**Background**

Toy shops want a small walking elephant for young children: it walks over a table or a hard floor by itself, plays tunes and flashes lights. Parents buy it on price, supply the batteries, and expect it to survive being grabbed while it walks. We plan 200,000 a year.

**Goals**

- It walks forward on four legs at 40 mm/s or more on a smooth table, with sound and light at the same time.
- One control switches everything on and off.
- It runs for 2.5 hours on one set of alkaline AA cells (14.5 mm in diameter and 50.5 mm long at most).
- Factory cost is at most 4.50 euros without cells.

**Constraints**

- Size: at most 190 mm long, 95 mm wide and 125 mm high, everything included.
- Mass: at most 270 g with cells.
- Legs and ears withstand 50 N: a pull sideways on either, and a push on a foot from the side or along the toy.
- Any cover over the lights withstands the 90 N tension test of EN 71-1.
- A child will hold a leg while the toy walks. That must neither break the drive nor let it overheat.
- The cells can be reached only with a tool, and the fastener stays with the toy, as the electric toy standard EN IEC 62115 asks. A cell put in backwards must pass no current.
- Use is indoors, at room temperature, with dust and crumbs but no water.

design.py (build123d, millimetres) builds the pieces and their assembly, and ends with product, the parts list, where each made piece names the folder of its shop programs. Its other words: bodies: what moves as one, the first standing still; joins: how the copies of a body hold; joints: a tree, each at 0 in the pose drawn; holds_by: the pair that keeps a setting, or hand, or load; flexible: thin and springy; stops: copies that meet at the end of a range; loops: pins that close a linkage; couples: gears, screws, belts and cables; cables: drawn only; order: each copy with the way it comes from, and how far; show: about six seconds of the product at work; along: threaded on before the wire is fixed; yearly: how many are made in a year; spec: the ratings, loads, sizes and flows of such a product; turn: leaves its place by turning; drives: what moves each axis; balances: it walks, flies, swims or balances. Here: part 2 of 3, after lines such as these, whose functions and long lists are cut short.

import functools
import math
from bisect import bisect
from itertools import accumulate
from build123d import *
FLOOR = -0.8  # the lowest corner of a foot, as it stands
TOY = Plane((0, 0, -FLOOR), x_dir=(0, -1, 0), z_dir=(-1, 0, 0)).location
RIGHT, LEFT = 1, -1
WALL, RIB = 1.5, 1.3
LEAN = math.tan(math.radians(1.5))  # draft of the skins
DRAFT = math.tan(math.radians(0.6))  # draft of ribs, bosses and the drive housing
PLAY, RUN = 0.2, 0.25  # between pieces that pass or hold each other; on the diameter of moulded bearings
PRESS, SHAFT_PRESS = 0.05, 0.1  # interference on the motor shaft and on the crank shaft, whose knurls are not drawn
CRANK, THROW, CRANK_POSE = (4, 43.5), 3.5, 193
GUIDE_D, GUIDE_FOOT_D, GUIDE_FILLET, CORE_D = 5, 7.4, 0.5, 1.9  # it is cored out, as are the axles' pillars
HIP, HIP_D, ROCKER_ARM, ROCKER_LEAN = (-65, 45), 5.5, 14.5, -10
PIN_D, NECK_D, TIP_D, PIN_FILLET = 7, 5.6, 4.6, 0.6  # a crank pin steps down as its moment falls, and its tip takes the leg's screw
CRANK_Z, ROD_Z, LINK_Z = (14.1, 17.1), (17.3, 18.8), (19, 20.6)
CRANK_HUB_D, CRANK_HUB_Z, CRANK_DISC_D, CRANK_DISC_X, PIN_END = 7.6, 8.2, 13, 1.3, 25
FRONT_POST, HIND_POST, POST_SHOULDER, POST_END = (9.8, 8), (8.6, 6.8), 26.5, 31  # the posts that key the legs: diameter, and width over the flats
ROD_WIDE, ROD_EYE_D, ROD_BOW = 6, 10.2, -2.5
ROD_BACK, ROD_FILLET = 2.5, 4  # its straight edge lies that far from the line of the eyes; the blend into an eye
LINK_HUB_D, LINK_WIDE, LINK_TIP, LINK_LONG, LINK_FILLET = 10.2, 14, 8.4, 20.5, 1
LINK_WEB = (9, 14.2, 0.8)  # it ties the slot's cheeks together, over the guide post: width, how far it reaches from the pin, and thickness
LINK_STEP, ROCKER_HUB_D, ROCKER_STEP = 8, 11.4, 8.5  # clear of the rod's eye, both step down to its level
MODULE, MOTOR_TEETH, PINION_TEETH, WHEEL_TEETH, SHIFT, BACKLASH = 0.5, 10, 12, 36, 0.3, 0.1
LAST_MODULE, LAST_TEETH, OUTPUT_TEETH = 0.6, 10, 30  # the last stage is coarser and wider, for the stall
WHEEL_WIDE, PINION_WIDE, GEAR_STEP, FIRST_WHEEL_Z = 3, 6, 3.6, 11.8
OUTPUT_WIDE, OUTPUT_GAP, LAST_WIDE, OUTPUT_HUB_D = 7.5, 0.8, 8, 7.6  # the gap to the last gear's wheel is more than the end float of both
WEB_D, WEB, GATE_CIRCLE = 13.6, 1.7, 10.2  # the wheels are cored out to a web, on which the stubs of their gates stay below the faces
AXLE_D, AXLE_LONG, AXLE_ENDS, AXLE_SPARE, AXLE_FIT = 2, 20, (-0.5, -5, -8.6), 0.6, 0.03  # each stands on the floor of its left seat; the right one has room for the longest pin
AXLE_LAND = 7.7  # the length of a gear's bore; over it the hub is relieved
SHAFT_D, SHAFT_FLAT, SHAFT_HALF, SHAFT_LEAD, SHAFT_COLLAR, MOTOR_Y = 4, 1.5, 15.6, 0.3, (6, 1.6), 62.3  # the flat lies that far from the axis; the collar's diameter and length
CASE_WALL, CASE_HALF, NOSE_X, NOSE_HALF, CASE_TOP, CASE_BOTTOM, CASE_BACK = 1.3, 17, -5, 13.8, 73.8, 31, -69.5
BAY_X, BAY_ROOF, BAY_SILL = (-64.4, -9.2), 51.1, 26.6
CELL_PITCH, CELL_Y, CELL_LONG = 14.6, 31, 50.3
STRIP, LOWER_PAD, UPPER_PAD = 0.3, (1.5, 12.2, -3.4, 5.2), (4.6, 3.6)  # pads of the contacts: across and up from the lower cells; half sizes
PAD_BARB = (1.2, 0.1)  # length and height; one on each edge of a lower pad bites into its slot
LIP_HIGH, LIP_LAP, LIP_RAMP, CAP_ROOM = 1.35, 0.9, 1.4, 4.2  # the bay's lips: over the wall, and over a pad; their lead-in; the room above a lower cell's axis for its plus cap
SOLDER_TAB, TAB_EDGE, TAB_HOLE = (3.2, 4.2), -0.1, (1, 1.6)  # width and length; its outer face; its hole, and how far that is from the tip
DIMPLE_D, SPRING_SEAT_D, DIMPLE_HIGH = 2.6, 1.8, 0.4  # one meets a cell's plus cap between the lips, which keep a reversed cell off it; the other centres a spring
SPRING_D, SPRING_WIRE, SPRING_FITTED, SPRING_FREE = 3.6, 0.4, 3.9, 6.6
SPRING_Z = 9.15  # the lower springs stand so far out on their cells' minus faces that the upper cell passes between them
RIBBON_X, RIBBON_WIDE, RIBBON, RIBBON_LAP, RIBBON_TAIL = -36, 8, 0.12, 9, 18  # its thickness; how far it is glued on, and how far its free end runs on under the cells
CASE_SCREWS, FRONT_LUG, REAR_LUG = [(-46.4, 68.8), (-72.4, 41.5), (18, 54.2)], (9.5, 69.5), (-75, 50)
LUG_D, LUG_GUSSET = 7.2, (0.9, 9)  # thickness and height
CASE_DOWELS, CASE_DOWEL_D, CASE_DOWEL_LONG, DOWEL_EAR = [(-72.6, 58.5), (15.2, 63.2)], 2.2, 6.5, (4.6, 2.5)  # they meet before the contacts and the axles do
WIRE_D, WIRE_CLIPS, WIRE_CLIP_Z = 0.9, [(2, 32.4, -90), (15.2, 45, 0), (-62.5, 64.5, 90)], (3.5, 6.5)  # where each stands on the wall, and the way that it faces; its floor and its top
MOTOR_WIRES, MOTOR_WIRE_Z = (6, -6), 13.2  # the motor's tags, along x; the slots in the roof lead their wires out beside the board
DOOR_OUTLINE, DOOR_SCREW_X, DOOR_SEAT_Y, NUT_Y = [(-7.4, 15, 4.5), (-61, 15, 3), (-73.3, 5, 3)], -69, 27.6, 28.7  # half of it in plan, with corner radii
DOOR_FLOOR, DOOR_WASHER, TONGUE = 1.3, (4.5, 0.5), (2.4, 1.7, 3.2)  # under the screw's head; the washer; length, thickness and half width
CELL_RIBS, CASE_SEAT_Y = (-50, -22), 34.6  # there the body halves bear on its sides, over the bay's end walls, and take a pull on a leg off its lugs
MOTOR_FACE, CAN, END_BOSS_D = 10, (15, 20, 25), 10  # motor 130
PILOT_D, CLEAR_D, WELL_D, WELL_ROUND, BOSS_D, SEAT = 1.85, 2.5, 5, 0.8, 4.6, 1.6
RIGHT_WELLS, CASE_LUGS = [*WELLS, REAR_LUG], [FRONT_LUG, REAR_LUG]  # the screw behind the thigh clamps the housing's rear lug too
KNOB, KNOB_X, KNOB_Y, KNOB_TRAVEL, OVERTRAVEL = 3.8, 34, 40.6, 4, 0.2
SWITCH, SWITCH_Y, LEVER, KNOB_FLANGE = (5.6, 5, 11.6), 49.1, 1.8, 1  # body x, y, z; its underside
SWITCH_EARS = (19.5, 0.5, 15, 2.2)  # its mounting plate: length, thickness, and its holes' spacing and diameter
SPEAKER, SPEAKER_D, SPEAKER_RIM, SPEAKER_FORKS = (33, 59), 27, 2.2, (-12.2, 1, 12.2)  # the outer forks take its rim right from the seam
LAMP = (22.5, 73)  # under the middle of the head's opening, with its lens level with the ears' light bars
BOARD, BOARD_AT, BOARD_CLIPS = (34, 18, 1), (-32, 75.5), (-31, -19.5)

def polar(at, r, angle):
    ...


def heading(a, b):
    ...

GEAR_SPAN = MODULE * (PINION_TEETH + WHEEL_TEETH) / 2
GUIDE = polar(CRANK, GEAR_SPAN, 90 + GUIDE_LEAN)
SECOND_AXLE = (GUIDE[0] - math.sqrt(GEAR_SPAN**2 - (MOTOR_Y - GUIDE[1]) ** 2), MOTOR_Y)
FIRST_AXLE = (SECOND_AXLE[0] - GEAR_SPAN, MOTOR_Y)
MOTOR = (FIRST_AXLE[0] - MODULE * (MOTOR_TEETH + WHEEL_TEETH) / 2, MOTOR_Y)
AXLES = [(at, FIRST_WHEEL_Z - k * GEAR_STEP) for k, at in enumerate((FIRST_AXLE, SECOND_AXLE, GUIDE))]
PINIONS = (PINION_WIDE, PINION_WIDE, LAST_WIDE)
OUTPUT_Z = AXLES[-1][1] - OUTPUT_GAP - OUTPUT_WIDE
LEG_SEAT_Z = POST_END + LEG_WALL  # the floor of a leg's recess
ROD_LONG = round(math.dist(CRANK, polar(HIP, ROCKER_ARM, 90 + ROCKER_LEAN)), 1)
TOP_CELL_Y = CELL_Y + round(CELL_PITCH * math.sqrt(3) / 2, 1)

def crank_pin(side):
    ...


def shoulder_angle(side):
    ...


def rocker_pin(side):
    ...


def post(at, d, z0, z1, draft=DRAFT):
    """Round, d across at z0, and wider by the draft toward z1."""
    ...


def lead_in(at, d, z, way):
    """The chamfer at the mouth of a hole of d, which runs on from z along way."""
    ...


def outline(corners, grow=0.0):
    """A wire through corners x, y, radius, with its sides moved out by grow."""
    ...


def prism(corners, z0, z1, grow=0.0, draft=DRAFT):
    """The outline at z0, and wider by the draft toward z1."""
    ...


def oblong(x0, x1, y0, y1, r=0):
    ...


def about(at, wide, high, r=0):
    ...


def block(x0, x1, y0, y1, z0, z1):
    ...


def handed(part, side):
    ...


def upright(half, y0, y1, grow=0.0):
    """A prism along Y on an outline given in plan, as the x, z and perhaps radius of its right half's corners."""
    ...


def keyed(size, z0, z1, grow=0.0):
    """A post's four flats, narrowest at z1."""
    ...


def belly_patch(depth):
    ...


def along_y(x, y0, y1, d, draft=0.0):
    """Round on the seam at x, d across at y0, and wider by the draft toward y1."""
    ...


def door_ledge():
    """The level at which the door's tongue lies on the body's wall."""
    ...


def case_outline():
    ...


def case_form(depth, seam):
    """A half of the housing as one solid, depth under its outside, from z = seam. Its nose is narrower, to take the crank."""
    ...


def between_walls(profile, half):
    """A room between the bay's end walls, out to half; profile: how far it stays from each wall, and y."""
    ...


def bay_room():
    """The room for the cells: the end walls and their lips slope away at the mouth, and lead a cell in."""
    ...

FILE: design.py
def bay_cutters():
    """That room, the recesses for the plus caps under ramped lips, and the slots that take the contacts at both ends, with a lead-in for the upper pads."""
    (_, edge, low, high), (half, tall), gap = LOWER_PAD, UPPER_PAD, STRIP + 0.15
    recess = lambda y0, y1, z: between_walls([(0, y0), (0, y1), (gap + 0.3, y1), (LIP_HIGH + 0.1, y1 + LIP_RAMP)], z)
    tools = [*bay_room(), recess(CELL_Y + low - 0.05, CELL_Y + CAP_ROOM, edge - LIP_LAP), recess(CELL_Y, TOP_CELL_Y + tall + 0.05, half - LIP_LAP)]
    for x, way in zip(BAY_X, (1, -1)):
        x0, x1 = sorted((x, x + way * gap))
        tools += [prism(oblong(x0, x1, CELL_Y + low - 0.05, CELL_Y + high + 0.05), edge + 0.05, -1), prism(oblong(x0, x1, CELL_Y, TOP_CELL_Y + tall + 0.05), half + 0.05, -1)]
        funnel = [(-0.45, 0.01), (0.2, 1.4), (0.2, half - LIP_LAP + 0.7), (gap + 0.35, half - LIP_LAP - 0.1)]
        tools.append(upright([(x + way * off, z) for off, z in funnel], TOP_CELL_Y - tall - 0.4, TOP_CELL_Y + tall + 0.05))
    return tools


def case_notches(side):
    """What is open along the seam: the nut's pocket, the ways of a solder tab and of the motor's wires, the room for the door's boss and tongue, and the board's slots."""
    x, y = BAY_X[0] - 2 if side == RIGHT else BAY_X[1] - 0.5, CELL_Y + LOWER_PAD[3]
    tools = [block(x, x + 2.5, y - SOLDER_TAB[0] - 0.05, y + 0.05, -1, 0.75), along_y(DOOR_SCREW_X, 26, 33, 2.2),
             upright([(DOOR_SCREW_X - 2.1, 1.25), (DOOR_SCREW_X, 2.45), (DOOR_SCREW_X + 2.1, 1.25)], NUT_Y, NUT_Y + 1.6 + PLAY)]
    tools += [prism(about((x, y - 5), 5, 10), TONGUE[2] + 0.6, -1) for x, y in zip(BAY_X, (BAY_SILL, door_ledge() + TONGUE[1] + PLAY))]
    if side == LEFT:
        tools += [prism(about((MOTOR[0] + dx, CASE_TOP - 0.7), 1.5, 3), MOTOR_WIRE_Z, -1) for dx in MOTOR_WIRES]
    for x in BOARD_CLIPS:
        tools += [prism(oblong(x - 1.5, x + 1.5, BOARD_AT[1], BOARD_AT[1] + BOARD[2] + PLAY), (BOARD[1] + PLAY) / 2, -1),
                  prism(oblong(x - 1.5, x + 1.5, CASE_TOP + 0.3, 80), BOARD[1] / 2 - 0.8, -1)]  # leaves only the board's edge held, and room for the solder joints under it
    return tools


def toward_wall(at):
    """The frame at a point outside the housing whose X runs to the middle of the nearest wall."""
    wall = outline(case_outline(), -1).closest_points(at)[0]
    return Pos(*at) * Rot(0, 0, heading(at, (wall.X, wall.Y))), math.dist(at, (wall.X, wall.Y))


def screw_ear(at, z0, z1, d):
    """A lug from the housing's wall out to a screw or dowel."""
    frame, long = toward_wall(at)
    return frame * prism([(-d / 2, -d / 2, d / 2 - 0.2), (long, -d / 2, 0), (long, d / 2, 0), (-d / 2, d / 2, d / 2 - 0.2)], z1, z0)


def gussets(at):
    """They brace a mounting lug on both sides of the body's boss."""
    (frame, long), (thick, high) = toward_wall(at), LUG_GUSSET
    slope = Plane((0, 0, SEAT), z_dir=(-high, 0, long))
    return [frame * prism(about((long / 2, s * (LUG_D - thick - 0.3) / 2), long, thick), SEAT + high, SEAT - 0.5).split(slope, Keep.BOTTOM) for s in (-1, 1)]


def wire_clip(x, y, way):
    """A finger beside the wall, behind which a wire is pushed."""
    floor, top = WIRE_CLIP_Z
    return [Pos(x, y) * Rot(0, 0, way) * prism(corners, z, 0) for corners, z in ((oblong(-0.5, 1.6, -1, 1), floor), (oblong(WIRE_D + 0.3, WIRE_D + 1.3, -1.2, 1.2), top))]


def axle_seats(side):
    """For each axle: where it is, the face that holds its gear at its level, and the floor of its seat."""
    if side == RIGHT:
        return [(at, z + WHEEL_WIDE + PLAY, end + AXLE_LONG + AXLE_SPARE) for (at, z), end in zip(AXLES, AXLE_ENDS)]
    return [(at, long + PLAY - z, -end) for (at, z), long, end in zip(AXLES, PINIONS, AXLE_ENDS)]


def case_cores(side):
    """The holes that core out the guide post, and the left axles' pillars, from outside."""
    return [post(at, CORE_D, floor + 1.2, LINK_Z[1] + 1) for at, _, floor in axle_seats(side) if side == LEFT or at == GUIDE]


def guide_post():
    with BuildPart() as guide:
        add([post(GUIDE, GUIDE_FOOT_D, CRANK_Z[1], NOSE_HALF - 0.5), post(GUIDE, GUIDE_D, LINK_Z[1], NOSE_HALF)])
        fillet(guide.edges().filter_by(GeomType.CIRCLE).group_by(Axis.Z)[-2].sort_by(SortBy.RADIUS)[0], GUIDE_FILLET)
        chamfer(guide.edges().sort_by(Axis.Z)[-1], 0.3)
    return guide.part


def case_half(side):
    (mx, my), seats = MOTOR, axle_seats(side)
    with BuildPart() as room:
        add(case_form(CASE_WALL, -1))
        add(prism(oblong(BAY_X[0] - CASE_WALL + 0.21, BAY_X[1] + CASE_WALL - 0.21, 20, BAY_ROOF + 1), 0, 18), mode=Mode.SUBTRACT)
        add(post(CRANK, CRANK_HUB_D + 2.7, CRANK_HUB_Z + 0.3, 18), mode=Mode.SUBTRACT)
        add(prism(about((mx - CAN[0] / 2 - 0.7, my - 4.5), 1, 13), 0, 18), mode=Mode.SUBTRACT)  # holds the pinion in mesh
        if side == RIGHT:
            add([post(at, 4.4, face, 18) for at, face, _ in seats], mode=Mode.SUBTRACT)
            add([prism(about((mx - 5.5, my + dy), 5, 1), MOTOR_FACE + PLAY, 18) for dy in (-5, 5)], mode=Mode.SUBTRACT)  # keep the motor on its seat
        else:
            add(post(MOTOR, END_BOSS_D + 3, CAN[2] - MOTOR_FACE, 18), mode=Mode.SUBTRACT)
            add(prism(about((mx + CAN[0] / 2 + 0.75, my - 7.5), 1, 6.6), 0, 18), mode=Mode.SUBTRACT)
    with BuildPart() as saddles:
        add([prism(about((x, 41.5), 0.9, 20), 0, 16) for x in CELL_RIBS])
        with BuildSketch(Plane.ZY):
            side_z = CELL_PITCH + PLAY / 2
            Polygon((-1, 20), (side_z, 20), (side_z, CELL_Y + 3), (side_z / 2, CELL_Y + 3 + side_z / 2), (side_z / 2, TOP_CELL_Y + 3), (-1, TOP_CELL_Y + 4 + side_z / 2), align=None)
        extrude(amount=70, mode=Mode.SUBTRACT)
    with BuildPart() as end_walls:  # they reach down to the door, and are its seat
        add([prism(oblong(x0, x1, 18, CASE_BOTTOM + 1), LOWER_PAD[1] + 1.1, 0) for x0, x1 in ((BAY_X[0] - CASE_WALL + 0.05, BAY_X[0] + 3), (BAY_X[1] - 3, BAY_X[1] + CASE_WALL - 0.05))])
        add(belly_patch(WALL + PLAY / 2), mode=Mode.INTERSECT)
    with BuildPart() as half:
        add(case_form(0, 0))
        add([screw_ear(at, 0, SEAT if side == RIGHT else 7.5, 5) for at in CASE_SCREWS] + [screw_ear(at, 0, DOWEL_EAR[1], DOWEL_EAR[0]) for at in CASE_DOWELS])
        add(end_walls.part)
        add(block(DOOR_SCREW_X - 3.1, BAY_X[0] - 0.5, DOOR_SEAT_Y, NUT_Y + 2.7, 0, 3.4))
        add([prism(about((x, BOARD_AT[1]), 1.6, 4.6), BOARD[1] / 2 + 1.4, 0) for x in BOARD_CLIPS])
        add([guide_post(), post(HIP, HIP_D, PIN_END, CASE_HALF - 0.5) - post(HIP, 2.4, CASE_HALF, PIN_END + 1)])
        if side == RIGHT:
            add([post(MOTOR, 5.6, MOTOR_FACE + 11, CASE_HALF - 0.5), post(FIRST_AXLE, 4.6, seats[0][2] + 1.1, CASE_HALF - 0.5)])  # house the motor's shaft and the first axle's seat
            add([shape for clip in WIRE_CLIPS for shape in wire_clip(*clip)])
        else:
            add([shape for at in CASE_LUGS for shape in (screw_ear(at, 0, SEAT, LUG_D), *gussets(at))])
            add([shape for at in CASE_DOWELS for shape in (post(at, CASE_DOWEL_D, 1.2 - CASE_DOWEL_LONG, 0), post(at, CASE_DOWEL_D - 1.2, -CASE_DOWEL_LONG, 1.2 - CASE_DOWEL_LONG, 0.5))])
        add(room.part, mode=Mode.SUBTRACT)
        add(bay_cutters(), mode=Mode.SUBTRACT)
        add(saddles.part)
        add(case_notches(side), mode=Mode.SUBTRACT)
        add([post(CRANK, CRANK_HUB_D + RUN, CRANK_HUB_Z, 16), lead_in(CRANK, CRANK_HUB_D + RUN + 0.1, NOSE_HALF, -1)], mode=Mode.SUBTRACT)
        if side == RIGHT:
            add([post(MOTOR, 3.2, MOTOR_FACE + 9.9, 14)] + [post(at, CLEAR_D, -1, 3, 0) for at in CASE_SCREWS], mode=Mode.SUBTRACT)
            add([shape for at in CASE_DOWELS for shape in (post(at, CASE_DOWEL_D + PLAY, 3, -1), lead_in(at, CASE_DOWEL_D + PLAY + 0.1, 0, 1))], mode=Mode.SUBTRACT)
        else:
            add([post(at, 4.4, face, NOSE_HALF - 0.5 if at == GUIDE else CASE_HALF - 0.5) for at, face, _ in seats])
            add([post(MOTOR, END_BOSS_D + PLAY, 14, 18, 0)] + [post(at, PILOT_D - 0.1, 8, -1) for at in CASE_SCREWS] + [post(at, CLEAR_D, -1, 3, 0) for at in CASE_LUGS], mode=Mode.SUBTRACT)
            add([lead_in(at, PILOT_D + 0.1, 0, 1) for at in CASE_SCREWS], mode=Mode.SUBTRACT)
        add([shape for at, face, floor in seats for shape in (post(at, AXLE_D + AXLE_FIT, floor, face - 1, 0), lead_in(at, AXLE_D + AXLE_FIT, face, 1))], mode=Mode.SUBTRACT)
        add(case_cores(side), mode=Mode.SUBTRACT)
    return handed(half.part, side)


def make_right_housing():
    return case_half(RIGHT)


def make_left_housing():
    return case_half(LEFT)


# ---- Gears and linkage

def toothed(teeth, module=MODULE):
    """An involute gear with a tooth on +X and fully rounded roots. Pinions are shifted out, and wheels in; the teeth are long, to stay in mesh over the bearings' play."""
    shift = SHIFT if teeth <= PINION_TEETH else -SHIFT
    pitch, alpha = module * teeth / 2, math.radians(20)
    base, tip, foot, root = pitch * math.cos(alpha), *(pitch + module * (shift + share) for share in (0.95 if shift > 0 else 1.1, -1.05, -1.4))
    involute = lambda r: math.tan(a := math.acos(min(base / r, 1))) - a
    half = lambda r: math.degrees((module * (math.pi / 2 + 2 * shift * math.tan(alpha)) - BACKLASH / 2) / (2 * pitch) + involute(pitch) - involute(r))
    start, edges = max(base, foot), []
    for k in range(teeth):
        at = lambda r, way, turn=0: polar((0, 0), r, (k + turn) * 360 / teeth + way * half(r))
        flank = (foot, (2 * start + tip) / 3, tip)
        edges += [Edge.make_three_point_arc(*(at(r, -1) for r in flank)), Edge.make_three_point_arc(at(tip, -1), at(tip, 0), at(tip, 1)),
                  Edge.make_three_point_arc(*(at(r, 1) for r in flank[::-1])), Edge.make_three_point_arc(at(foot, 1), at(root, 0, 0.5), at(foot, -1, 1))]
    return Face(Wire(edges))


def make_motor_pinion():
    with BuildPart() as pinion:
        extrude(toothed(MOTOR_TEETH), WHEEL_WIDE + 0.4)
        add([post((0, 0), AXLE_D - PRESS, -1, 5, 0), lead_in((0, 0), AXLE_D - PRESS, 0, 1)], mode=Mode.SUBTRACT)
    return pinion.part


def stepped(pinion, long):
    with BuildPart() as gear:
        extrude(toothed(WHEEL_TEETH), WHEEL_WIDE)
        extrude(pinion, -long)
        add([post((0, 0), AXLE_D + 0.12, -long - 1, 5, 0), lead_in((0, 0), AXLE_D + 0.12, -long, 1), post((0, 0), 2.6, min(WEB, AXLE_LAND - long), 4, LEAN)], mode=Mode.SUBTRACT)
        add(post((0, 0), WEB_D, WEB, 4, LEAN) - post((0, 0), 5, 5, 0, LEAN), mode=Mode.SUBTRACT)
    return gear.part


def make_stepped_gear():
    return stepped(toothed(PINION_TEETH), PINION_WIDE)


def make_last_gear():
    return stepped(toothed(LAST_TEETH, LAST_MODULE), LAST_WIDE)


def flatted(z0, z1, less=0.0):
    """The crank shaft's section. Its flat faces +Y, square to the throw, so that two like cranks can only stand opposite."""
    return post((0, 0), SHAFT_D - less, z0, z1, 0) - block(-SHAFT_D, SHAFT_D, SHAFT_FLAT - less / 2, SHAFT_D, z0 - 1, z1 + 1)


def shaft_bore(mouth, floor):
    return [flatted(mouth - 1, floor, SHAFT_PRESS), lead_in((0, 0), SHAFT_D, mouth, 1)]


def make_output_gear():
    with BuildPart() as gear:
        extrude(toothed(OUTPUT_TEETH, LAST_MODULE), OUTPUT_WIDE)
        for way in (-1, 1):
            web, face = (OUTPUT_WIDE + way * WEB) / 2, (OUTPUT_WIDE + way * (OUTPUT_WIDE + 1)) / 2
            add(post((0, 0), WEB_D - 0.8, web, face, LEAN) - post((0, 0), OUTPUT_HUB_D - 0.2, face, web - way, LEAN), mode=Mode.SUBTRACT)
        add(shaft_bore(0, OUTPUT_WIDE + 1), mode=Mode.SUBTRACT)
    return gear.part


def make_crank_shaft():
    """The output gear is pressed up to its collar, and each crank until its bore bottoms, all three on knurls; it runs on the cranks' hubs."""
    collar, long = SHAFT_COLLAR
    with BuildPart() as shaft:
        Cylinder(SHAFT_D / 2, 2 * SHAFT_HALF)
        chamfer(shaft.edges().filter_by(GeomType.CIRCLE), SHAFT_LEAD)
        add(post((0, 0), collar, OUTPUT_Z - long, OUTPUT_Z, 0))
        split(bisect_by=Plane.XZ.offset(-SHAFT_FLAT))
    return shaft.part


def make_crank():
    """The leg's screw is tightened on the end of the pin, and leaves the rod, link and leg free to turn under its flange."""
    pin, end = (THROW, 0), LEG_SEAT_Z + PLAY
    with BuildPart() as crank:
        with BuildSketch(Plane.XY.offset(CRANK_Z[0])):
            with Locations((CRANK_DISC_X, 0)):
                Circle(CRANK_DISC_D / 2)
        extrude(amount=CRANK_Z[1] - CRANK_Z[0])
        add([post((0, 0), CRANK_HUB_D, CRANK_HUB_Z, CRANK_Z[0]), post(pin, PIN_D, PIN_END, CRANK_Z[1]), post(pin, NECK_D, POST_END - 0.5, PIN_END), post(pin, TIP_D, end, POST_END - 0.5)])
        for z, r in ((CRANK_Z[1], PIN_FILLET), (PIN_END, 0.4)):
            fillet(crank.edges().filter_by_position(Axis.Z, z - 0.01, z + 0.01).sort_by(SortBy.LENGTH)[0], r)
        chamfer(crank.edges().sort_by(Axis.Z)[-1], 0.2)
        add(shaft_bore(CRANK_HUB_Z, SHAFT_HALF), mode=Mode.SUBTRACT)
        add([post(pin, PILOT_D - 0.3, SHAFT_HALF + 0.9, end + 1), lead_in(pin, PILOT_D + 0.1, end, -1)], mode=Mode.SUBTRACT)
    return crank.part


def leg_post(size):
    """The post that carries a leg: round where it passes the body, with four flats where the leg sits."""
    return [post((0, 0), size[0] + 2 * DRAFT * (POST_END - POST_SHOULDER), POST_SHOULDER, LINK_Z[1]), keyed(size, POST_SHOULDER, POST_END)]


def pin_bore(d, z0):
    return [post((0, 0), d + RUN, PIN_END + 0.7, z0 - 0.1), lead_in((0, 0), d + RUN + 0.1, z0, 1)]


def tip_slope(y, slope=0.18):
    """From y on, an arm falls away from the body's curved wall."""
    return Plane((0, y, LINK_Z[1]), z_dir=(0, slope, 1))


def link_slot(grow=0.0):
    """The way of the guide post, up to the link's web."""
    with BuildPart() as way:
        with BuildSketch(Plane.XY.offset(ROD_Z[0])):
            with Locations((0, GEAR_SPAN)):
                SlotCenterToCenter(2 * (THROW + PLAY), GUIDE_D + 0.35 + 2 * grow, rotation=90)
        extrude(amount=LINK_Z[1] + PLAY - ROD_Z[0])
    return way.part


def link_tip():
    return tip_slope(GEAR_SPAN + THROW + 0.5, 0.24)


def make_front_link():
    """It is widest beside the slot's near end, where a push on the foot bends it most."""
    hub, half, tip, (wide, long, thick) = LINK_HUB_D / 2, LINK_WIDE / 2, LINK_TIP / 2, LINK_WEB
    both = lambda side: side + [(-x, y, r) for x, y, r in side[::-1]]
    with BuildPart() as step:
        add(prism(both([(half + 1, -LINK_WIDE, 0), (half + 1, LINK_STEP + 1.8, 0), (2, LINK_STEP, 0)]), LINK_Z[0], ROD_Z[0] - 1, 0, 0))
        fillet(step.edges().group_by(Axis.Z)[-1].filter_by_position(Axis.Y, LINK_STEP - 1, LINK_LONG), LINK_FILLET)
    with BuildPart() as link:
        add(prism(both([(hub - 1.3, -hub, hub - 0.05), (half, 4.5, 6), (half, GEAR_SPAN - 1, 8), (tip, LINK_LONG, tip - 0.1)]), ROD_Z[0], LINK_Z[1], 0, 0))
        split(bisect_by=link_tip(), keep=Keep.BOTTOM)
        add(prism(oblong(-wide / 2, wide / 2, -hub / 2, long, 3), LINK_Z[1] + PLAY + thick, LINK_Z[1] - 0.5, 0, 0))
        add(link_slot(), mode=Mode.SUBTRACT)
        chamfer(link.faces().sort_by(Axis.Z)[0].inner_wires()[0].edges(), 0.25)  # clears the fillet of the guide post
        add(step.part, mode=Mode.SUBTRACT)
        add(leg_post(FRONT_POST))
        add([*pin_bore(PIN_D, LINK_Z[0]), post((0, 0), NECK_D + RUN, POST_END + 1, PIN_END)], mode=Mode.SUBTRACT)
    return link.part


def make_rod():
    """Both eyes are alike, so the left rod is the right one end for end. It is stamped from steel, since acetal would buckle under a push on a hind foot."""
    bore = PIN_D + 0.15 + RUN
    bow = Edge.make_three_point_arc((ROD_LONG / 2, 0), (0, ROD_BOW), (-ROD_LONG / 2, 0))
    with BuildPart() as rod:
        with BuildSketch(Plane.XY.offset(ROD_Z[0])) as plate:
            SlotArc(bow, ROD_WIDE)
            Rectangle(ROD_LONG, 2 * ROD_BACK)
            with GridLocations(ROD_LONG, 0, 2, 1):
                Circle(ROD_EYE_D / 2)
            fillet(plate.vertices().filter_by_position(Axis.X, -ROD_LONG / 2, ROD_LONG / 2), ROD_FILLET)
            with GridLocations(ROD_LONG, 0, 2, 1):
                Circle(bore / 2, mode=Mode.SUBTRACT)
        extrude(amount=ROD_Z[1] - ROD_Z[0])
        add([lead_in((way * ROD_LONG / 2, 0), bore, ROD_Z[0], 1) for way in (-1, 1)], mode=Mode.SUBTRACT)  # clears the fillet of the crank's pin
    return rod.part


def make_rocker():
    foot, tip = CASE_HALF + PLAY, PIN_D / 2 + 0.3
    with BuildPart() as rocker:
        add(prism([(-4.6, 0, 0), (4.6, 0, 0), (tip - 0.1, ROCKER_ARM + tip, tip - 0.1), (0.1 - tip, ROCKER_ARM + tip, tip - 0.1)], foot, LINK_Z[1], 0, 0))
        split(bisect_by=tip_slope(ROCKER_ARM - 1.5), keep=Keep.BOTTOM)
        add(block(-6, 6, ROCKER_STEP, 20, 0, LINK_Z[0]), mode=Mode.SUBTRACT)
        add([post((0, 0), ROCKER_HUB_D, foot, LINK_Z[1], 0), post((0, ROCKER_ARM), PIN_D + 0.15, foot, LINK_Z[0], 0), *leg_post(HIND_POST)])
        add([*pin_bore(HIP_D, foot), post((0, 0), PILOT_D, PIN_END, POST_END + 1, 0), lead_in((0, 0), PILOT_D, POST_END, -1)], mode=Mode.SUBTRACT)
    return rocker.part


# ---- Electrics

# The contacts' dimples: where each lies from the middle of the lower cells, and its diameter
UPPER = (0, TOP_CELL_Y - CELL_Y)
REAR_BRIDGE, FRONT_BRIDGE = [((SPRING_Z, 0), SPRING_SEAT_D), (UPPER, DIMPLE_D)], [((CELL_PITCH / 2, 0), DIMPLE_D), (UPPER, SPRING_SEAT_D)]
MINUS_END, PLUS_END = [((-SPRING_Z, 0), SPRING_SEAT_D)], [((-CELL_PITCH / 2, 0), DIMPLE_D)]


def dimpled(plate, dimples):
    """Each is a cone of 45 degrees, pushed through the strip."""
    with BuildPart() as contact:
        add(plate)
        add([post(at, d, STRIP + DIMPLE_HIGH, STRIP, 1) for at, d in dimples])
        add([post(at, d, DIMPLE_HIGH, 0, 1) for at, d in dimples], mode=Mode.SUBTRACT)
    return contact.part


def barbed_end():
    """The outer end of a lower pad, which goes into its slot first."""
    (_, x1, y0, y1), (long, high) = LOWER_PAD, PAD_BARB
    edge = [(x1 - long - 1.2, 0, 0), (x1 - long - 1, high, 0), (x1 - 1, 0, 0), (x1, 0, 0.6)]
    return [(x, y0 - out, r) for x, out, r in edge] + [(x, y1 + out, r) for x, out, r in edge[::-1]]


def bridge_outline():
    (x0, _, y0, y1), (half, tall), rise = LOWER_PAD, UPPER_PAD, UPPER[1]
    return [(x0, y0, 0.4), *barbed_end(), (half, y1, 0.4), (half, rise + tall, 0.4), (-half, rise + tall, 1), (-half, rise - tall, 1), (x0, rise - tall, 0.4)]


def end_outline(tip):
    """An end contact in the flat, with its solder tab as far as tip."""
    (x0, _, y0, y1), wide = LOWER_PAD, SOLDER_TAB[0]
    return [(-x0, y0, 0.4), (-x0, y1 - wide, 0.4), (tip, y1 - wide, 0), (tip, y1, 0), *((-x, y, r) for x, y, r in barbed_end()[::-1])]


def bridge_plate():
    with BuildPart() as plate:
        extrude(Face(outline(bridge_outline())), STRIP, dir=(0, 0, 1))
    return plate.part


def end_plate():
    y1, (wide, long), edge = LOWER_PAD[3], SOLDER_TAB, TAB_EDGE
    with BuildPart() as plate:
        extrude(Face(outline(end_outline(edge - 2 * STRIP))), STRIP, dir=(0, 0, 1))
        with BuildSketch(Plane.XZ.offset(-y1)):
            with Locations((edge - 2 * STRIP, -STRIP)):
                Circle(2 * STRIP)
                Circle(STRIP, mode=Mode.SUBTRACT)
                Rectangle(1, 1, align=Align.MIN, mode=Mode.INTERSECT)
            with Locations((edge, -STRIP)):
                Rectangle(STRIP, long - STRIP, align=Align.MAX)
        extrude(amount=wide)
        with Locations(Plane((edge, y1 - wide / 2, TAB_HOLE[1] - long), z_dir=(1, 0, 0))):
            Hole(TAB_HOLE[0] / 2, 1)
    return plate.part


def make_rear_bridge_contact():
    return dimpled(bridge_plate(), REAR_BRIDGE)


def make_front_bridge_contact():
    return dimpled(bridge_plate(), FRONT_BRIDGE)


def make_minus_contact():
    return dimpled(end_plate(), MINUS_END)


def make_plus_contact():
    return dimpled(end_plate(), PLUS_END)


def make_cell_spring():
    with BuildPart() as spring:
        with BuildSketch():
            Circle(SPRING_D / 2)
            Circle(SPRING_D / 2 - SPRING_WIRE, mode=Mode.SUBTRACT)
        extrude(amount=SPRING_FITTED)
    return spring.part


def board_outline():
    """It slides into the housing's clips from the front, until its shoulders meet the first."""
    (long, wide, _), shoulder = BOARD, BOARD_CLIPS[-1] - BOARD_AT[0] + 1.3
    edge = [(-long / 2, -wide / 2, 1), (shoulder, -wide / 2, 0.5), (shoulder, -wide / 2 - 1.2, 0.3), (long / 2, -wide / 2 - 1.2, 0.5)]
    return edge + [(x, -y, r) for x, y, r in edge[::-1]]


def make_board():
    with BuildPart() as board:
        extrude(Face(outline(board_outline())), BOARD[2], dir=(0, 0, 1))
    return board.part


def make_knob():
    """It hangs from z = 0, with play on the switch's lever; its flange is caught between the switch and the chin."""
    with BuildPart() as knob:
        add([prism(about((0, 0), KNOB - 0.15, KNOB - 0.15, 0.3), KNOB_Y - SWITCH_Y + 0.1, -KNOB_FLANGE), prism(about((0, 0), SWITCH[0], KNOB + 0.6, 0.3), -KNOB_FLANGE, 0, 0, 0)])
        add([prism(about((0, 0), LEVER + 0.1, LEVER + 0.1), -4.4, 1), prism(about((0, 0), LEVER + 0.1, LEVER + 0.1), -0.3, 0.1, 0, 1)], mode=Mode.SUBTRACT)
    return knob.part


# Bought pieces

def make_switch():
    """The lever's face is z = 0, and it slides along Y."""
    (wide, high, long), (span, plate, spacing, hole) = SWITCH, SWITCH_EARS
    with BuildPart() as case:
        Box(wide, long, high, align=(Align.CENTER, Align.CENTER, Align.MIN))
        with BuildSketch():
            SlotOverall(span, wide, rotation=90)
            with GridLocations(0, spacing, 1, 2):
                Circle(hole / 2, mode=Mode.SUBTRACT)
        extrude(amount=plate)
        add([block(-1.6, 1.6, -4.3, 4.3, 0.4, 2.6), block(-1, 1, -3.1, 3.1, -1, 1)], mode=Mode.SUBTRACT)
        add([block(-0.6, 0.6, y - 0.2, y + 0.2, high, high + 2.6) for y in (-3, 0, 3)])
    return case.part


def make_switch_slider():
    with BuildPart() as slider:
        add([block(-1.55, 1.55, -2.1, 2.1, 0.4, 2.6), block(-LEVER / 2, LEVER / 2, -LEVER / 2, LEVER / 2, -4, 0.4)])
    return slider.part

def make_motor():
    with BuildPart() as can:
        with BuildSketch():
            Circle(CAN[1] / 2)
            Rectangle(CAN[0], CAN[1], mode=Mode.INTERSECT)
        extrude(amount=-CAN[2])
        add([post((0, 0), 6, 0, 1.6, 0), post((0, 0), END_BOSS_D, -CAN[2], -CAN[2] - 2, 0)])
        add([block(x - 0.9, x + 0.9, 6.5, 9.2, 1.2 - CAN[2], 1.5 - CAN[2]) for x in MOTOR_WIRES])
        add(post((0, 0), AXLE_D + 0.04, -CAN[2] - 1, 2, 0), mode=Mode.SUBTRACT)
    return can.part


def make_motor_shaft():
    with BuildPart() as shaft:
        add(post((0, 0), AXLE_D, -CAN[2] - 0.9, 9.5, 0))
    return shaft.part


def turned(*points):
    with BuildPart() as part:
        with BuildSketch(Plane.XZ):
            Polygon(*points, align=None)
        revolve(axis=Axis.Z)
    return part.part


def make_speaker():
    r = SPEAKER_D / 2
    with BuildPart() as speaker:
        add(turned((0, 0.5), (3.5, 1.6), (r - 1.5, 0.4), (r - 1.5, 0), (r, 0), (r, SPEAKER_RIM), (r - 2.5, SPEAKER_RIM), (7, 3.4), (7, 5.4), (0, 5.4)))
        add([block(-10.5, -8.3, y - 1, y + 1, 2, 3.2) for y in (-2.4, 2.4)])
    return speaker.part


def make_lamp():
    with BuildPart() as lamp:
        add([post((0, 0), 5, 1, 8.6, 0), post((0, 0), 5.8, 0, 1, 0)])
        fillet(lamp.edges().sort_by(Axis.Z)[-1], 2.45)
        add([block(-0.25, 0.25, y - 0.25, y + 0.25, -4, 0) for y in (-1.25, 1.25)])
    return lamp.part


def make_cell():
    return turned((0, 0), (6.75, 0), (7.15, 0.5), (7.15, 48.6), (6.75, 49.1), (2.55, 49.1), (2.55, CELL_LONG), (0, CELL_LONG))


def make_ribbon():
    """It is glued to the outside of the bay's left wall, and runs round that wall's edge, over all three cells and back under them. Pulled, it lifts them out."""
    r, wall, sill = (CELL_PITCH + RIBBON) / 2 - 0.05, -CASE_HALF - RIBBON / 2, CASE_BOTTOM - 0.5
    apex, corner = (0, TOP_CELL_Y + 2 * r), (CELL_PITCH / 2 + r * math.sqrt(3), CELL_Y - r)
    knee = (-CELL_PITCH / 2 - r, CELL_Y + r * math.tan(math.radians(15)))
    with BuildPart() as ribbon:
        with BuildSketch(Plane.ZY.offset(-RIBBON_X)):
            with BuildLine():
                FilletPolyline((wall, sill + RIBBON_LAP), (wall, sill), (knee[0], sill), knee, apex, corner, (CELL_PITCH / 2 - RIBBON_TAIL, corner[1]), radius=[0.4, 0.4, r, r, r])
                offset(amount=RIBBON / 2)
            make_face()
        extrude(amount=RIBBON_WIDE / 2, both=True)
    return ribbon.part


def make_axle():
    return turned((0, 0), (0.8, 0), (1, 0.2), (1, AXLE_LONG - 0.2), (0.8, AXLE_LONG), (0, AXLE_LONG))


def pan_screw(d, long, head_d, high, point):
    with BuildPart() as screw:
        add(turned((0, -long), (d / 2 - 0.5 * point - 0.1, -long), (d / 2, point - long + 0.1), (d / 2, 0), (head_d / 2, 0), (head_d / 2, 0.58 * high), (head_d / 3, high), (0, high)))
        with BuildSketch(Plane.XY.offset(high)):
            Rectangle(d, 0.55)
            Rectangle(0.55, d)
        extrude(amount=-1.1, mode=Mode.SUBTRACT)
    return screw.part


def make_tapping_screw():
    return pan_screw(2.3, 8, 4.4, 1.9, 1.7)


def make_leg_screw():
    with BuildPart() as screw:
        add([make_tapping_screw(), post((0, 0), 6, 0, 0.5, 0)])
    return screw.part


def make_door_screw():
    return pan_screw(2, 5, 4, 1.6, 0.1)


def make_door_washer():
    """Its bore grips the screw's thread, and is drawn as it sits there."""
    d, thick = DOOR_WASHER
    return turned((1, 0), (d / 2, 0), (d / 2, thick), (1, thick))


def make_nut():
    with BuildPart() as nut:
        with BuildSketch():
            RegularPolygon(2, 6, major_radius=False, rotation=30)
        extrude(amount=1.6)
        Hole(1, 2)
    return nut.part


# ---- Where the pieces go

def toward(x, y, z=0):
    return [-z, -x, y]


def world(x, y, z=0):
    return toward(x, y - FLOOR, z)


def flat(at, angle=0, z=0):
    return TOY * Pos(*at, z) * Rot(0, 0, angle)


def sided(at, side, angle=0, z=0):
    """For a piece that serves both sides: on the left it is turned over about its own Y."""
    return flat(at, angle, side * z) * Rot(0, 90 - 90 * side, 0)


def upward(x, y, z=0):
    return TOY * Plane((x, y, z), x_dir=(1, 0, 0), z_dir=(0, 1, 0)).location


def in_bay(end, y=CELL_Y, z=0, off=0):
    """On the bay's rear (0) or front (1) wall, facing the cells."""
    way = 1 - 2 * end
    return TOY * Plane((BAY_X[end] + way * off, y, z), x_dir=(0, 0, -way), z_dir=(way, 0, 0)).location


def in_mesh(wheel, angle, pinion, teeth, wheel_teeth=WHEEL_TEETH):
    """The angle at which a pinion's teeth fall into the gaps of a wheel."""
    line = heading(wheel, pinion)
    return line + 180 + 180 / teeth - (angle - line) * wheel_teeth / teeth


GEAR_ANGLES = [in_mesh(CRANK, CRANK_POSE, GUIDE, LAST_TEETH, OUTPUT_TEETH)]
for wheel, pinion, teeth in ((GUIDE, SECOND_AXLE, PINION_TEETH), (SECOND_AXLE, FIRST_AXLE, PINION_TEETH), (FIRST_AXLE, MOTOR, MOTOR_TEETH)):
    GEAR_ANGLES.insert(0, in_mesh(wheel, GEAR_ANGLES[0], pinion, teeth))
CELLS = [(0, CELL_Y, -CELL_PITCH / 2), (1, TOP_CELL_Y, 0), (0, CELL_Y, CELL_PITCH / 2)]  # in series from plus to minus: the end with the spring, y, z
SPRINGS = [(0, CELL_Y, -SPRING_Z), (1, TOP_CELL_Y, 0), (0, CELL_Y, SPRING_Z)]
SIDES = ((RIGHT, "right", 1), (LEFT, "left", 2))
ACROSS, FROM_RIGHT, FROM_LEFT, FROM_ABOVE, FROM_BELOW = [1, 0, 0], [-1, 0, 0], [1, 0, 0], [0, 0, 1], [0, 0, -1]
STAGE = WHEEL_TEETH / PINION_TEETH
BLUE, WHITE, BLACK, CLEAR = "#6cc6f0 plastic", "#f2f0e8 plastic", "#1c1c1e plastic", "clear"
MOTOR_NAME, SWITCH_NAME = "130 can motor 4.5 V 2 W, 9000 rpm loaded, knurled shaft end", "slide switch 1P2T 6 V 1.5 A with mounting ears, 4 mm travel"

# The wires' holes in the board, as x and z of the toy
FRONT_PADS, PAD_PITCH = BOARD_AT[0] + BOARD[0] / 2 - 1.8, 2.4
PADS = {"plus": [(FRONT_PADS, 0)], "minus": [(BOARD_AT[0] - BOARD[0] / 2 + 1.8, 0)],
        **{use: [(MOTOR[0] + dx, 2 - BOARD[1] / 2)] for use, dx in zip(("motor plus", "motor minus"), MOTOR_WIRES)},
        "speaker": [(FRONT_PADS, PAD_PITCH), (FRONT_PADS, 2 * PAD_PITCH)], "lamp": [(FRONT_PADS, -PAD_PITCH), (FRONT_PADS, -2 * PAD_PITCH)]}
OVER_BOARD, TAB_Y, SWITCH_PINS_Y = BOARD_AT[1] + BOARD[2] + 0.5, CELL_Y + LOWER_PAD[3] - SOLDER_TAB[0] / 2, SWITCH_Y + SWITCH[1] + 2
CLIPPED = [(*polar((x, y), WIRE_D / 2 + 0.25, way), WIRE_CLIP_Z[0] + 1) for x, y, way in WIRE_CLIPS]  # where a wire lies in each clip


def wire(colour, *points):
    points = [Vector(p) for p in points]
    ways = [(points[min(k + 1, len(points) - 1)] - p).normalized() + (p - points[max(k - 1, 0)]).normalized() if 0 < k < len(points) - 1
            else points[min(k + 1, len(points) - 1)] - points[max(k - 1, 0)] for k, p in enumerate(points)]
    return {"d": WIRE_D, "finish": colour + " plastic", "through": [["frame", world(*p), toward(*way.normalized())] for p, way in zip(points, ways)]}


def moulded(folder, material, finish):
    return {"folder": folder, "material": material, "finish": finish}


def hinge(name, on, moves, at, z, **more):
    return {"name": name, "type": "hinge", "on": on, "moves": moves, "at": world(*at, z), "axis": ACROSS, **more}


def put(*copies, way=FROM_RIGHT, travel=45, **more):
    return {"put": list(copies), "from": way, "travel": travel, **more}


def numbered(name, *numbers):
    return [f"{name}-{n}" for n in numbers]


product = {
    "name": "Walking elephant with light and music",
    "yearly": 200000,
    "balances": True,
    "pieces": {
        **{f"{hand.title()} {name}": moulded(f"{hand}_{name.replace(' ', '_')}", *made) for hand in ("right", "left") for name, made in (
            ("body", ("ABS", BLUE)), ("front leg", ("ABS", BLUE)), ("hind leg", ("ABS", BLUE)), ("ear", ("PC", "#4666dc clear")), ("housing", ("ABS", BLACK)))},
        "Head cover": moulded("head_cover", "PS", CLEAR),
        "Back cover": moulded("back_cover", "PS", CLEAR),
        "Battery door": moulded("battery_door", "ABS", BLUE),
        "Knob": moulded("knob", "ABS", "#d8201c plastic"),
        **{name: moulded(name.lower().replace(" ", "_"), "acetal (POM)", WHITE) for name in ("Motor pinion", "Output gear", "Front link", "Rocker")},
        "Crank": moulded("crank", "acetal (POM)", BLACK),
        "Stepped gear": moulded("stepped_gear", "acetal (POM)", "#e8cf8a plastic"),
        "Last gear": moulded("last_gear", "acetal (POM)", BLACK),
        "Crank shaft": {"folder": "crank_shaft", "material": "bolt steel 23MnB4", "finish": "zinc steel"},
        "Rod": {"folder": "rod", "material": "steel DC01", "finish": "zinc steel"},
        # The contacts lie flat on the bay's walls and don't bend; the coil springs press the cells
        **{f"{name} contact": {"folder": f"{name.lower().replace(' ', '_')}_contact", "material": "steel DC01", "finish": "nickel"} for name in ("Rear bridge", "Front bridge", "Minus", "Plus")},
        "Cell spring": {"folder": "cell_spring", "material": "spring steel", "finish": "nickel", "flexible": True},
        "Board": {"folder": "board", "material": "FR4", "finish": "green"},
        "Motor": {"bought": MOTOR_NAME, "material": "steel", "finish": "zinc steel", "grams": 16},
        "Motor shaft": {"bought": MOTOR_NAME, "material": "steel", "finish": "steel", "grams": 1},
        "Switch": {"bought": SWITCH_NAME, "finish": "steel", "grams": 0.8},
        "Switch slider": {"bought": SWITCH_NAME, "finish": BLACK, "grams": 0.1},
        "Speaker": {"bought": "speaker 27 mm 32 ohm 0.5 W", "finish": "black steel", "grams": 5},
        "Head lamp": {"bought": "LED 5", "finish": CLEAR},
        "Cell": {"bought": "CELL AA", "grams": 23},
        "Pull ribbon": {"bought": "polyester ribbon 8 mm, cut to 95", "material": "fabric", "finish": "#d8201c fabric", "flexible": True},
        "Gear axle": {"bought": "ISO2338 2x20"},
        **{name: {"bought": "TAPPING 2.3x8"} for name in ("Body screw", "Housing screw", "Mount screw", "Ear screw")},
        "Leg screw": {"bought": "flanged screw for plastics 2.3x8, flange 6", "material": "steel", "finish": "zinc steel",
                      "threads": [{"male": True, "d": 2.3, "pitch": -1, "from": [0, 0, 0], "to": [0, 0, -8]}]},
        "Door screw": {"bought": "ISO7045 M2x5"},
        "Door washer": {"bought": "nylon screw-retaining washer M2, 4.5 x 0.5", "material": "PA6", "finish": WHITE},
        "Door nut": {"bought": "ISO4032 M2"},
    },
    # A front leg is keyed on its link, and both are kept on the crank pin by the screw that turns with the crank
    "bodies": {
        "frame": ["Left body-1"],
        "crank": ["Crank shaft-1", "Output gear-1", "Crank-1", "Crank-2", "Leg screw-1", "Leg screw-2"],
        "rotor": ["Motor shaft-1", "Motor pinion-1"],
        **{f"gear {n}": [copy] for n, copy in enumerate(("Stepped gear-1", "Stepped gear-2", "Last gear-1"), 1)},
        **{f"{hand} front leg": [f"Front link-{n}", f"{hand.title()} front leg-1"] for _, hand, n in SIDES},
        **{f"{hand} hind leg": [f"Rocker-{n}", f"{hand.title()} hind leg-1", f"Leg screw-{n + 2}"] for _, hand, n in SIDES},
        **{f"{hand} rod": [f"Rod-{n}"] for _, hand, n in SIDES},
        "knob": ["Switch slider-1", "Knob-1"],
    },
    "joins": [
        ["Motor pinion-1", "Motor shaft-1", "press"],
        *([copy, "Crank shaft-1", "press"] for copy in ("Output gear-1", "Crank-1", "Crank-2")),
        *([f"{name} cover-1", f"{hand} body-1", "snap"] for name in ("Head", "Back") for hand in ("Right", "Left")),  # square barbs: they let go only when the body is opened
        *([f"Cell spring-{n}", f"{name} contact-1", "solder"] for n, name in enumerate(("Rear bridge", "Front bridge", "Minus"), 1)),
        *([f"{name} contact-1", f"{hand} housing-1", "press"] for name, hand in (("Rear bridge", "Left"), ("Plus", "Left"), ("Front bridge", "Right"), ("Minus", "Right"))),  # by their barbs
        ["Head lamp-1", "Left body-1", "glue"], ["Pull ribbon-1", "Left housing-1", "glue"],
    ],
    "joints": [
        hinge("crank", "frame", "crank", CRANK, 0),
        hinge("rotor", "frame", "rotor", MOTOR, MOTOR_FACE),
        *(hinge(f"gear {n}", "frame", f"gear {n}", at, z) for n, (at, z) in enumerate(AXLES, 1)),
        *(hinge(f"{hand} shoulder", "crank", f"{hand} front leg", crank_pin(side), side * 22) for side, hand, _ in SIDES),
        *(hinge(f"{hand} rod", "crank", f"{hand} rod", crank_pin(side), side * sum(ROD_Z) / 2) for side, hand, _ in SIDES),
        *(hinge(f"{hand} hip", "frame", f"{hand} hind leg", HIP, side * 21) for side, hand, _ in SIDES),
        {"name": "switch", "type": "slide", "on": "frame", "moves": "knob", "at": world(KNOB_X, SWITCH_Y), "axis": FROM_RIGHT, "range": [-OVERTRAVEL, KNOB_TRAVEL + OVERTRAVEL],
         "holds_by": ["Switch-1", "Switch slider-1"]},
    ],
    "stops": [{"joint": "switch", "at": at, "between": ["Knob-1", half]} for at, half in ((-OVERTRAVEL, "Left body-1"), (KNOB_TRAVEL + OVERTRAVEL, "Right body-1"))],
    "loops": [
        *({"between": [f"{hand} front leg", "frame"], "type": "slot", "at": world(*GUIDE, side * sum(LINK_Z) / 2), "axis": ACROSS,
           "along": toward(*polar((0, 0), 1, 90 + shoulder_angle(side)))} for side, hand, _ in SIDES),
        *({"between": [f"{hand} rod", f"{hand} hind leg"], "at": world(*rocker_pin(side), side * sum(ROD_Z) / 2), "axis": ACROSS} for side, hand, _ in SIDES),
    ],
    "couples": [
        {"follows": "gear 3", "drive": "crank", "ratio": -OUTPUT_TEETH / LAST_TEETH, "between": ["Last gear-1", "Output gear-1"]},
        {"follows": "gear 2", "drive": "gear 3", "ratio": -STAGE, "between": ["Stepped gear-2", "Last gear-1"]},
        {"follows": "gear 1", "drive": "gear 2", "ratio": -STAGE, "between": ["Stepped gear-1", "Stepped gear-2"]},
        {"follows": "rotor", "drive": "gear 1", "ratio": -WHEEL_TEETH / MOTOR_TEETH, "between": ["Motor pinion-1", "Stepped gear-1"]},
    ],
    # 1 mN m at 9000 rpm and 4.5 mN m at stall, through 97 to 1 at 60%; walking asks 36 mN m of the crank at most
    "drives": [{"joint": "crank", "by": ["Motor-1", "Motor shaft-1"], "rated": 0.058, "peak": 0.26, "speed": 555}],
    # One rail: 4.5 V from three AA cells, on wires of 0.09 mm2. Walking takes 0.54 A (motor 0.45, speaker 0.05, lamps 0.04); a stall 1.15 A, or 1.4 A on a full 4.5 V.
    # Plus: plus contact, red wire, switch, red wire, board, resettable fuse of 1.1 A against a short. Minus: minus contact, black wire, board. The switch cuts all of it.
    # Motor: from J3 and J6 by a red and a black wire, so that the crank pins run backward at their lowest. The chip runs it through a MOSFET, reads its current on a
    # shunt, and stops it after a second above 0.6 A, until the toy is switched off and on. There is no brake or encoder.
    # Speaker: the chip through a transistor and 15 ohm, from J4, two yellow wires. Head lamp: a chip output through its resistor, from J5, a blue and a white wire.
    # The wires are soldered at both ends, and tacked with hot melt where they leave the board; solder and glue are not drawn
    "cables": [
        wire("red", (BAY_X[1] + 2.6, TAB_Y, 0.4), (-4.6, 33.2, 2.4), (-1.4, 31.7, 4.2), CLIPPED[0], (7.6, 32, 4.5), (12.7, 34.9, 4.5), (15.6, 40, 4.5), CLIPPED[1], (16, 47.6, 4.5), (17.2, 50.2, 4.6), (19.8, 52.2, 4.8),
             (24, 53.8, 4.5), (29, SWITCH_PINS_Y - 0.3, 3.3), (KNOB_X - 0.7, SWITCH_PINS_Y, 3)),
        wire("red", (KNOB_X - 0.7, SWITCH_PINS_Y, 0), (28, 56.6, 0.8), (23.5, 55.8, 3.6), (19.8, 56.1, 6), (18, 59.5, 7), (17.6, 64, 6.6), (15, 69.5, 4.6), (9, 73.6, 1.6), (0, 76.2, 0), (-9, OVER_BOARD, 0), (FRONT_PADS, OVER_BOARD, 0)),
        wire("black", (BAY_X[0] - 2.6, TAB_Y, 0.9), (-69.4, 35.8, 3.4), (-70.6, 40, 5.4), (-70.5, 45, 5.6), (-70.5, 55, 5.6), (-70, 61.4, 5.2), (-66.8, 64.8, 4.6), CLIPPED[2], (-57.5, 65.5, 4.5), (-53.4, 68, 3.4),
             (-53.2, 72.4, 1.6), (-51.6, 76.2, 0.4), (-49.2, OVER_BOARD + 0.1, 0), (PADS["minus"][0][0], OVER_BOARD, 0)),
        *(wire(colour, (x, MOTOR_Y + 8.6, 0.3 - MOTOR_WIRE_Z), (x, CASE_TOP, 0.7 - MOTOR_WIRE_Z), (x, OVER_BOARD - 0.6, z - 4.2), (x, OVER_BOARD + 0.3, z - 2), (x, OVER_BOARD, z))
          for colour, (x, z) in zip(("red", "black"), PADS["motor plus"] + PADS["motor minus"])),
        *(wire("yellow", (x, OVER_BOARD, z), (-9, OVER_BOARD, z), (2, 76.8, z), (11, 74.6, z), (17, 68.6, end + 0.8), (20.4, 64.8, end), (SPEAKER[0] - 9.2, SPEAKER[1] + 3.6, end))
          for (x, z), end in zip(PADS["speaker"], (-2.4, 2.4))),
        *(wire(colour, (x, OVER_BOARD, z), (-9, OVER_BOARD, z), (2, OVER_BOARD, z), (11, 76, z), (17.4, 71.8, end - 0.6), (LAMP[0] - 0.3, LAMP[1] - 3.2, end))
          for colour, (x, z), end in zip(("white", "blue"), PADS["lamp"], (1.25, -1.25))),
    ],
    # Motor, end contacts, switch, speaker and lamp get their wires on the bench. The motor's lie in the left half's roof slots, and stand up beside the board's way.
    # Once the board is in its clips, all wires are soldered to it from above, in the open, and the cells' two are pushed into their clips. The order can't list wires
    "order": [
        {"group": "motor", "steps": [{"put": ["Motor-1", "Motor shaft-1"]}, put("Motor pinion-1", travel=12)]},
        {"group": "output", "steps": [{"put": ["Crank shaft-1"]}, put("Output gear-1", travel=25)]},
        {"group": "rear bridge", "steps": [{"put": ["Rear bridge contact-1"]}, put("Cell spring-1", way=toward(1, 0), travel=8)]},
        {"group": "front bridge", "steps": [{"put": ["Front bridge contact-1"]}, put("Cell spring-2", way=toward(-1, 0), travel=8)]},
        {"group": "minus contact", "steps": [{"put": ["Minus contact-1"]}, put("Cell spring-3", way=toward(1, 0), travel=8)]},
        {"group": "housing lid", "steps": [{"put": ["Right housing-1"]}, put("@minus contact", "@front bridge", way=FROM_LEFT, travel=25)]},
        {"group": "drive", "steps": [
            {"put": ["Left housing-1"]}, put("@motor"), put(*numbered("Gear axle", 1, 2, 3)), put("@output"), put("Crank-2", way=FROM_LEFT, travel=20),  # it stands the shaft up in its bearing
            put("Last gear-1"), put("Stepped gear-2"), put("Stepped gear-1"), put("@rear bridge", "Plus contact-1", "Door nut-1"),
            put("@housing lid"), put(*numbered("Housing screw", 1, 2, 3)), put("Crank-1", travel=20), put("Board-1", way=toward(1, 0), travel=40), put("Pull ribbon-1", way=FROM_BELOW),
            put("Rod-2", way=FROM_LEFT, travel=20), put("Front link-2", "Rocker-2", way=FROM_LEFT, travel=20)]},
        {"group": "door", "steps": [{"put": ["Battery door-1"]}, put("Door washer-1", way=FROM_ABOVE, travel=8)]},
        {"group": "switch", "steps": [{"put": ["Switch-1", "Switch slider-1"]}, put("Knob-1", way=FROM_BELOW, travel=10)]},
        {"put": ["@drive"]}, put("Left body-1", way=FROM_LEFT, travel=70),  # left side up, then turned over
        put("Mount screw-1"), put("Rod-1", travel=20), put("Front link-1", "Rocker-1", travel=20), put("@switch", "Speaker-1", "Head lamp-1"),
        put("Right body-1", travel=60), put(*numbered("Body screw", 1, 2, 3, 4, 5, 6)),
        put("Head cover-1", "Back cover-1", way=FROM_ABOVE),
        put("Right front leg-1", "Right hind leg-1", "Right ear-1", travel=20), put(*numbered("Leg screw", 1, 3), "Ear screw-1", travel=20),
        put("Left front leg-1", "Left hind leg-1", "Left ear-1", way=FROM_LEFT, travel=20), put(*numbered("Leg screw", 2, 4), "Ear screw-2", way=FROM_LEFT, travel=20),
        {"put": ["Cell-2"], "turn": {"at": world(BAY_X[1] - STRIP - SPRING_FITTED, TOP_CELL_Y + SPRING_D / 2), "axis": ACROSS, "angle": -15}, "path": [toward(-0.8, -2), toward(0, -45)]},  # minus end first, between the lower springs
        put("Cell-1", way=FROM_BELOW), put("Cell-3", way=FROM_BELOW),
        {"put": ["@door"], "turn": {"at": world(DOOR_OUTLINE[0][0], 22.7), "axis": ACROSS, "angle": -15}, "path": [toward(-2.6, -0.8), toward(0, -20)]},
        put("Door screw-1", way=FROM_BELOW, travel=20),
    ],
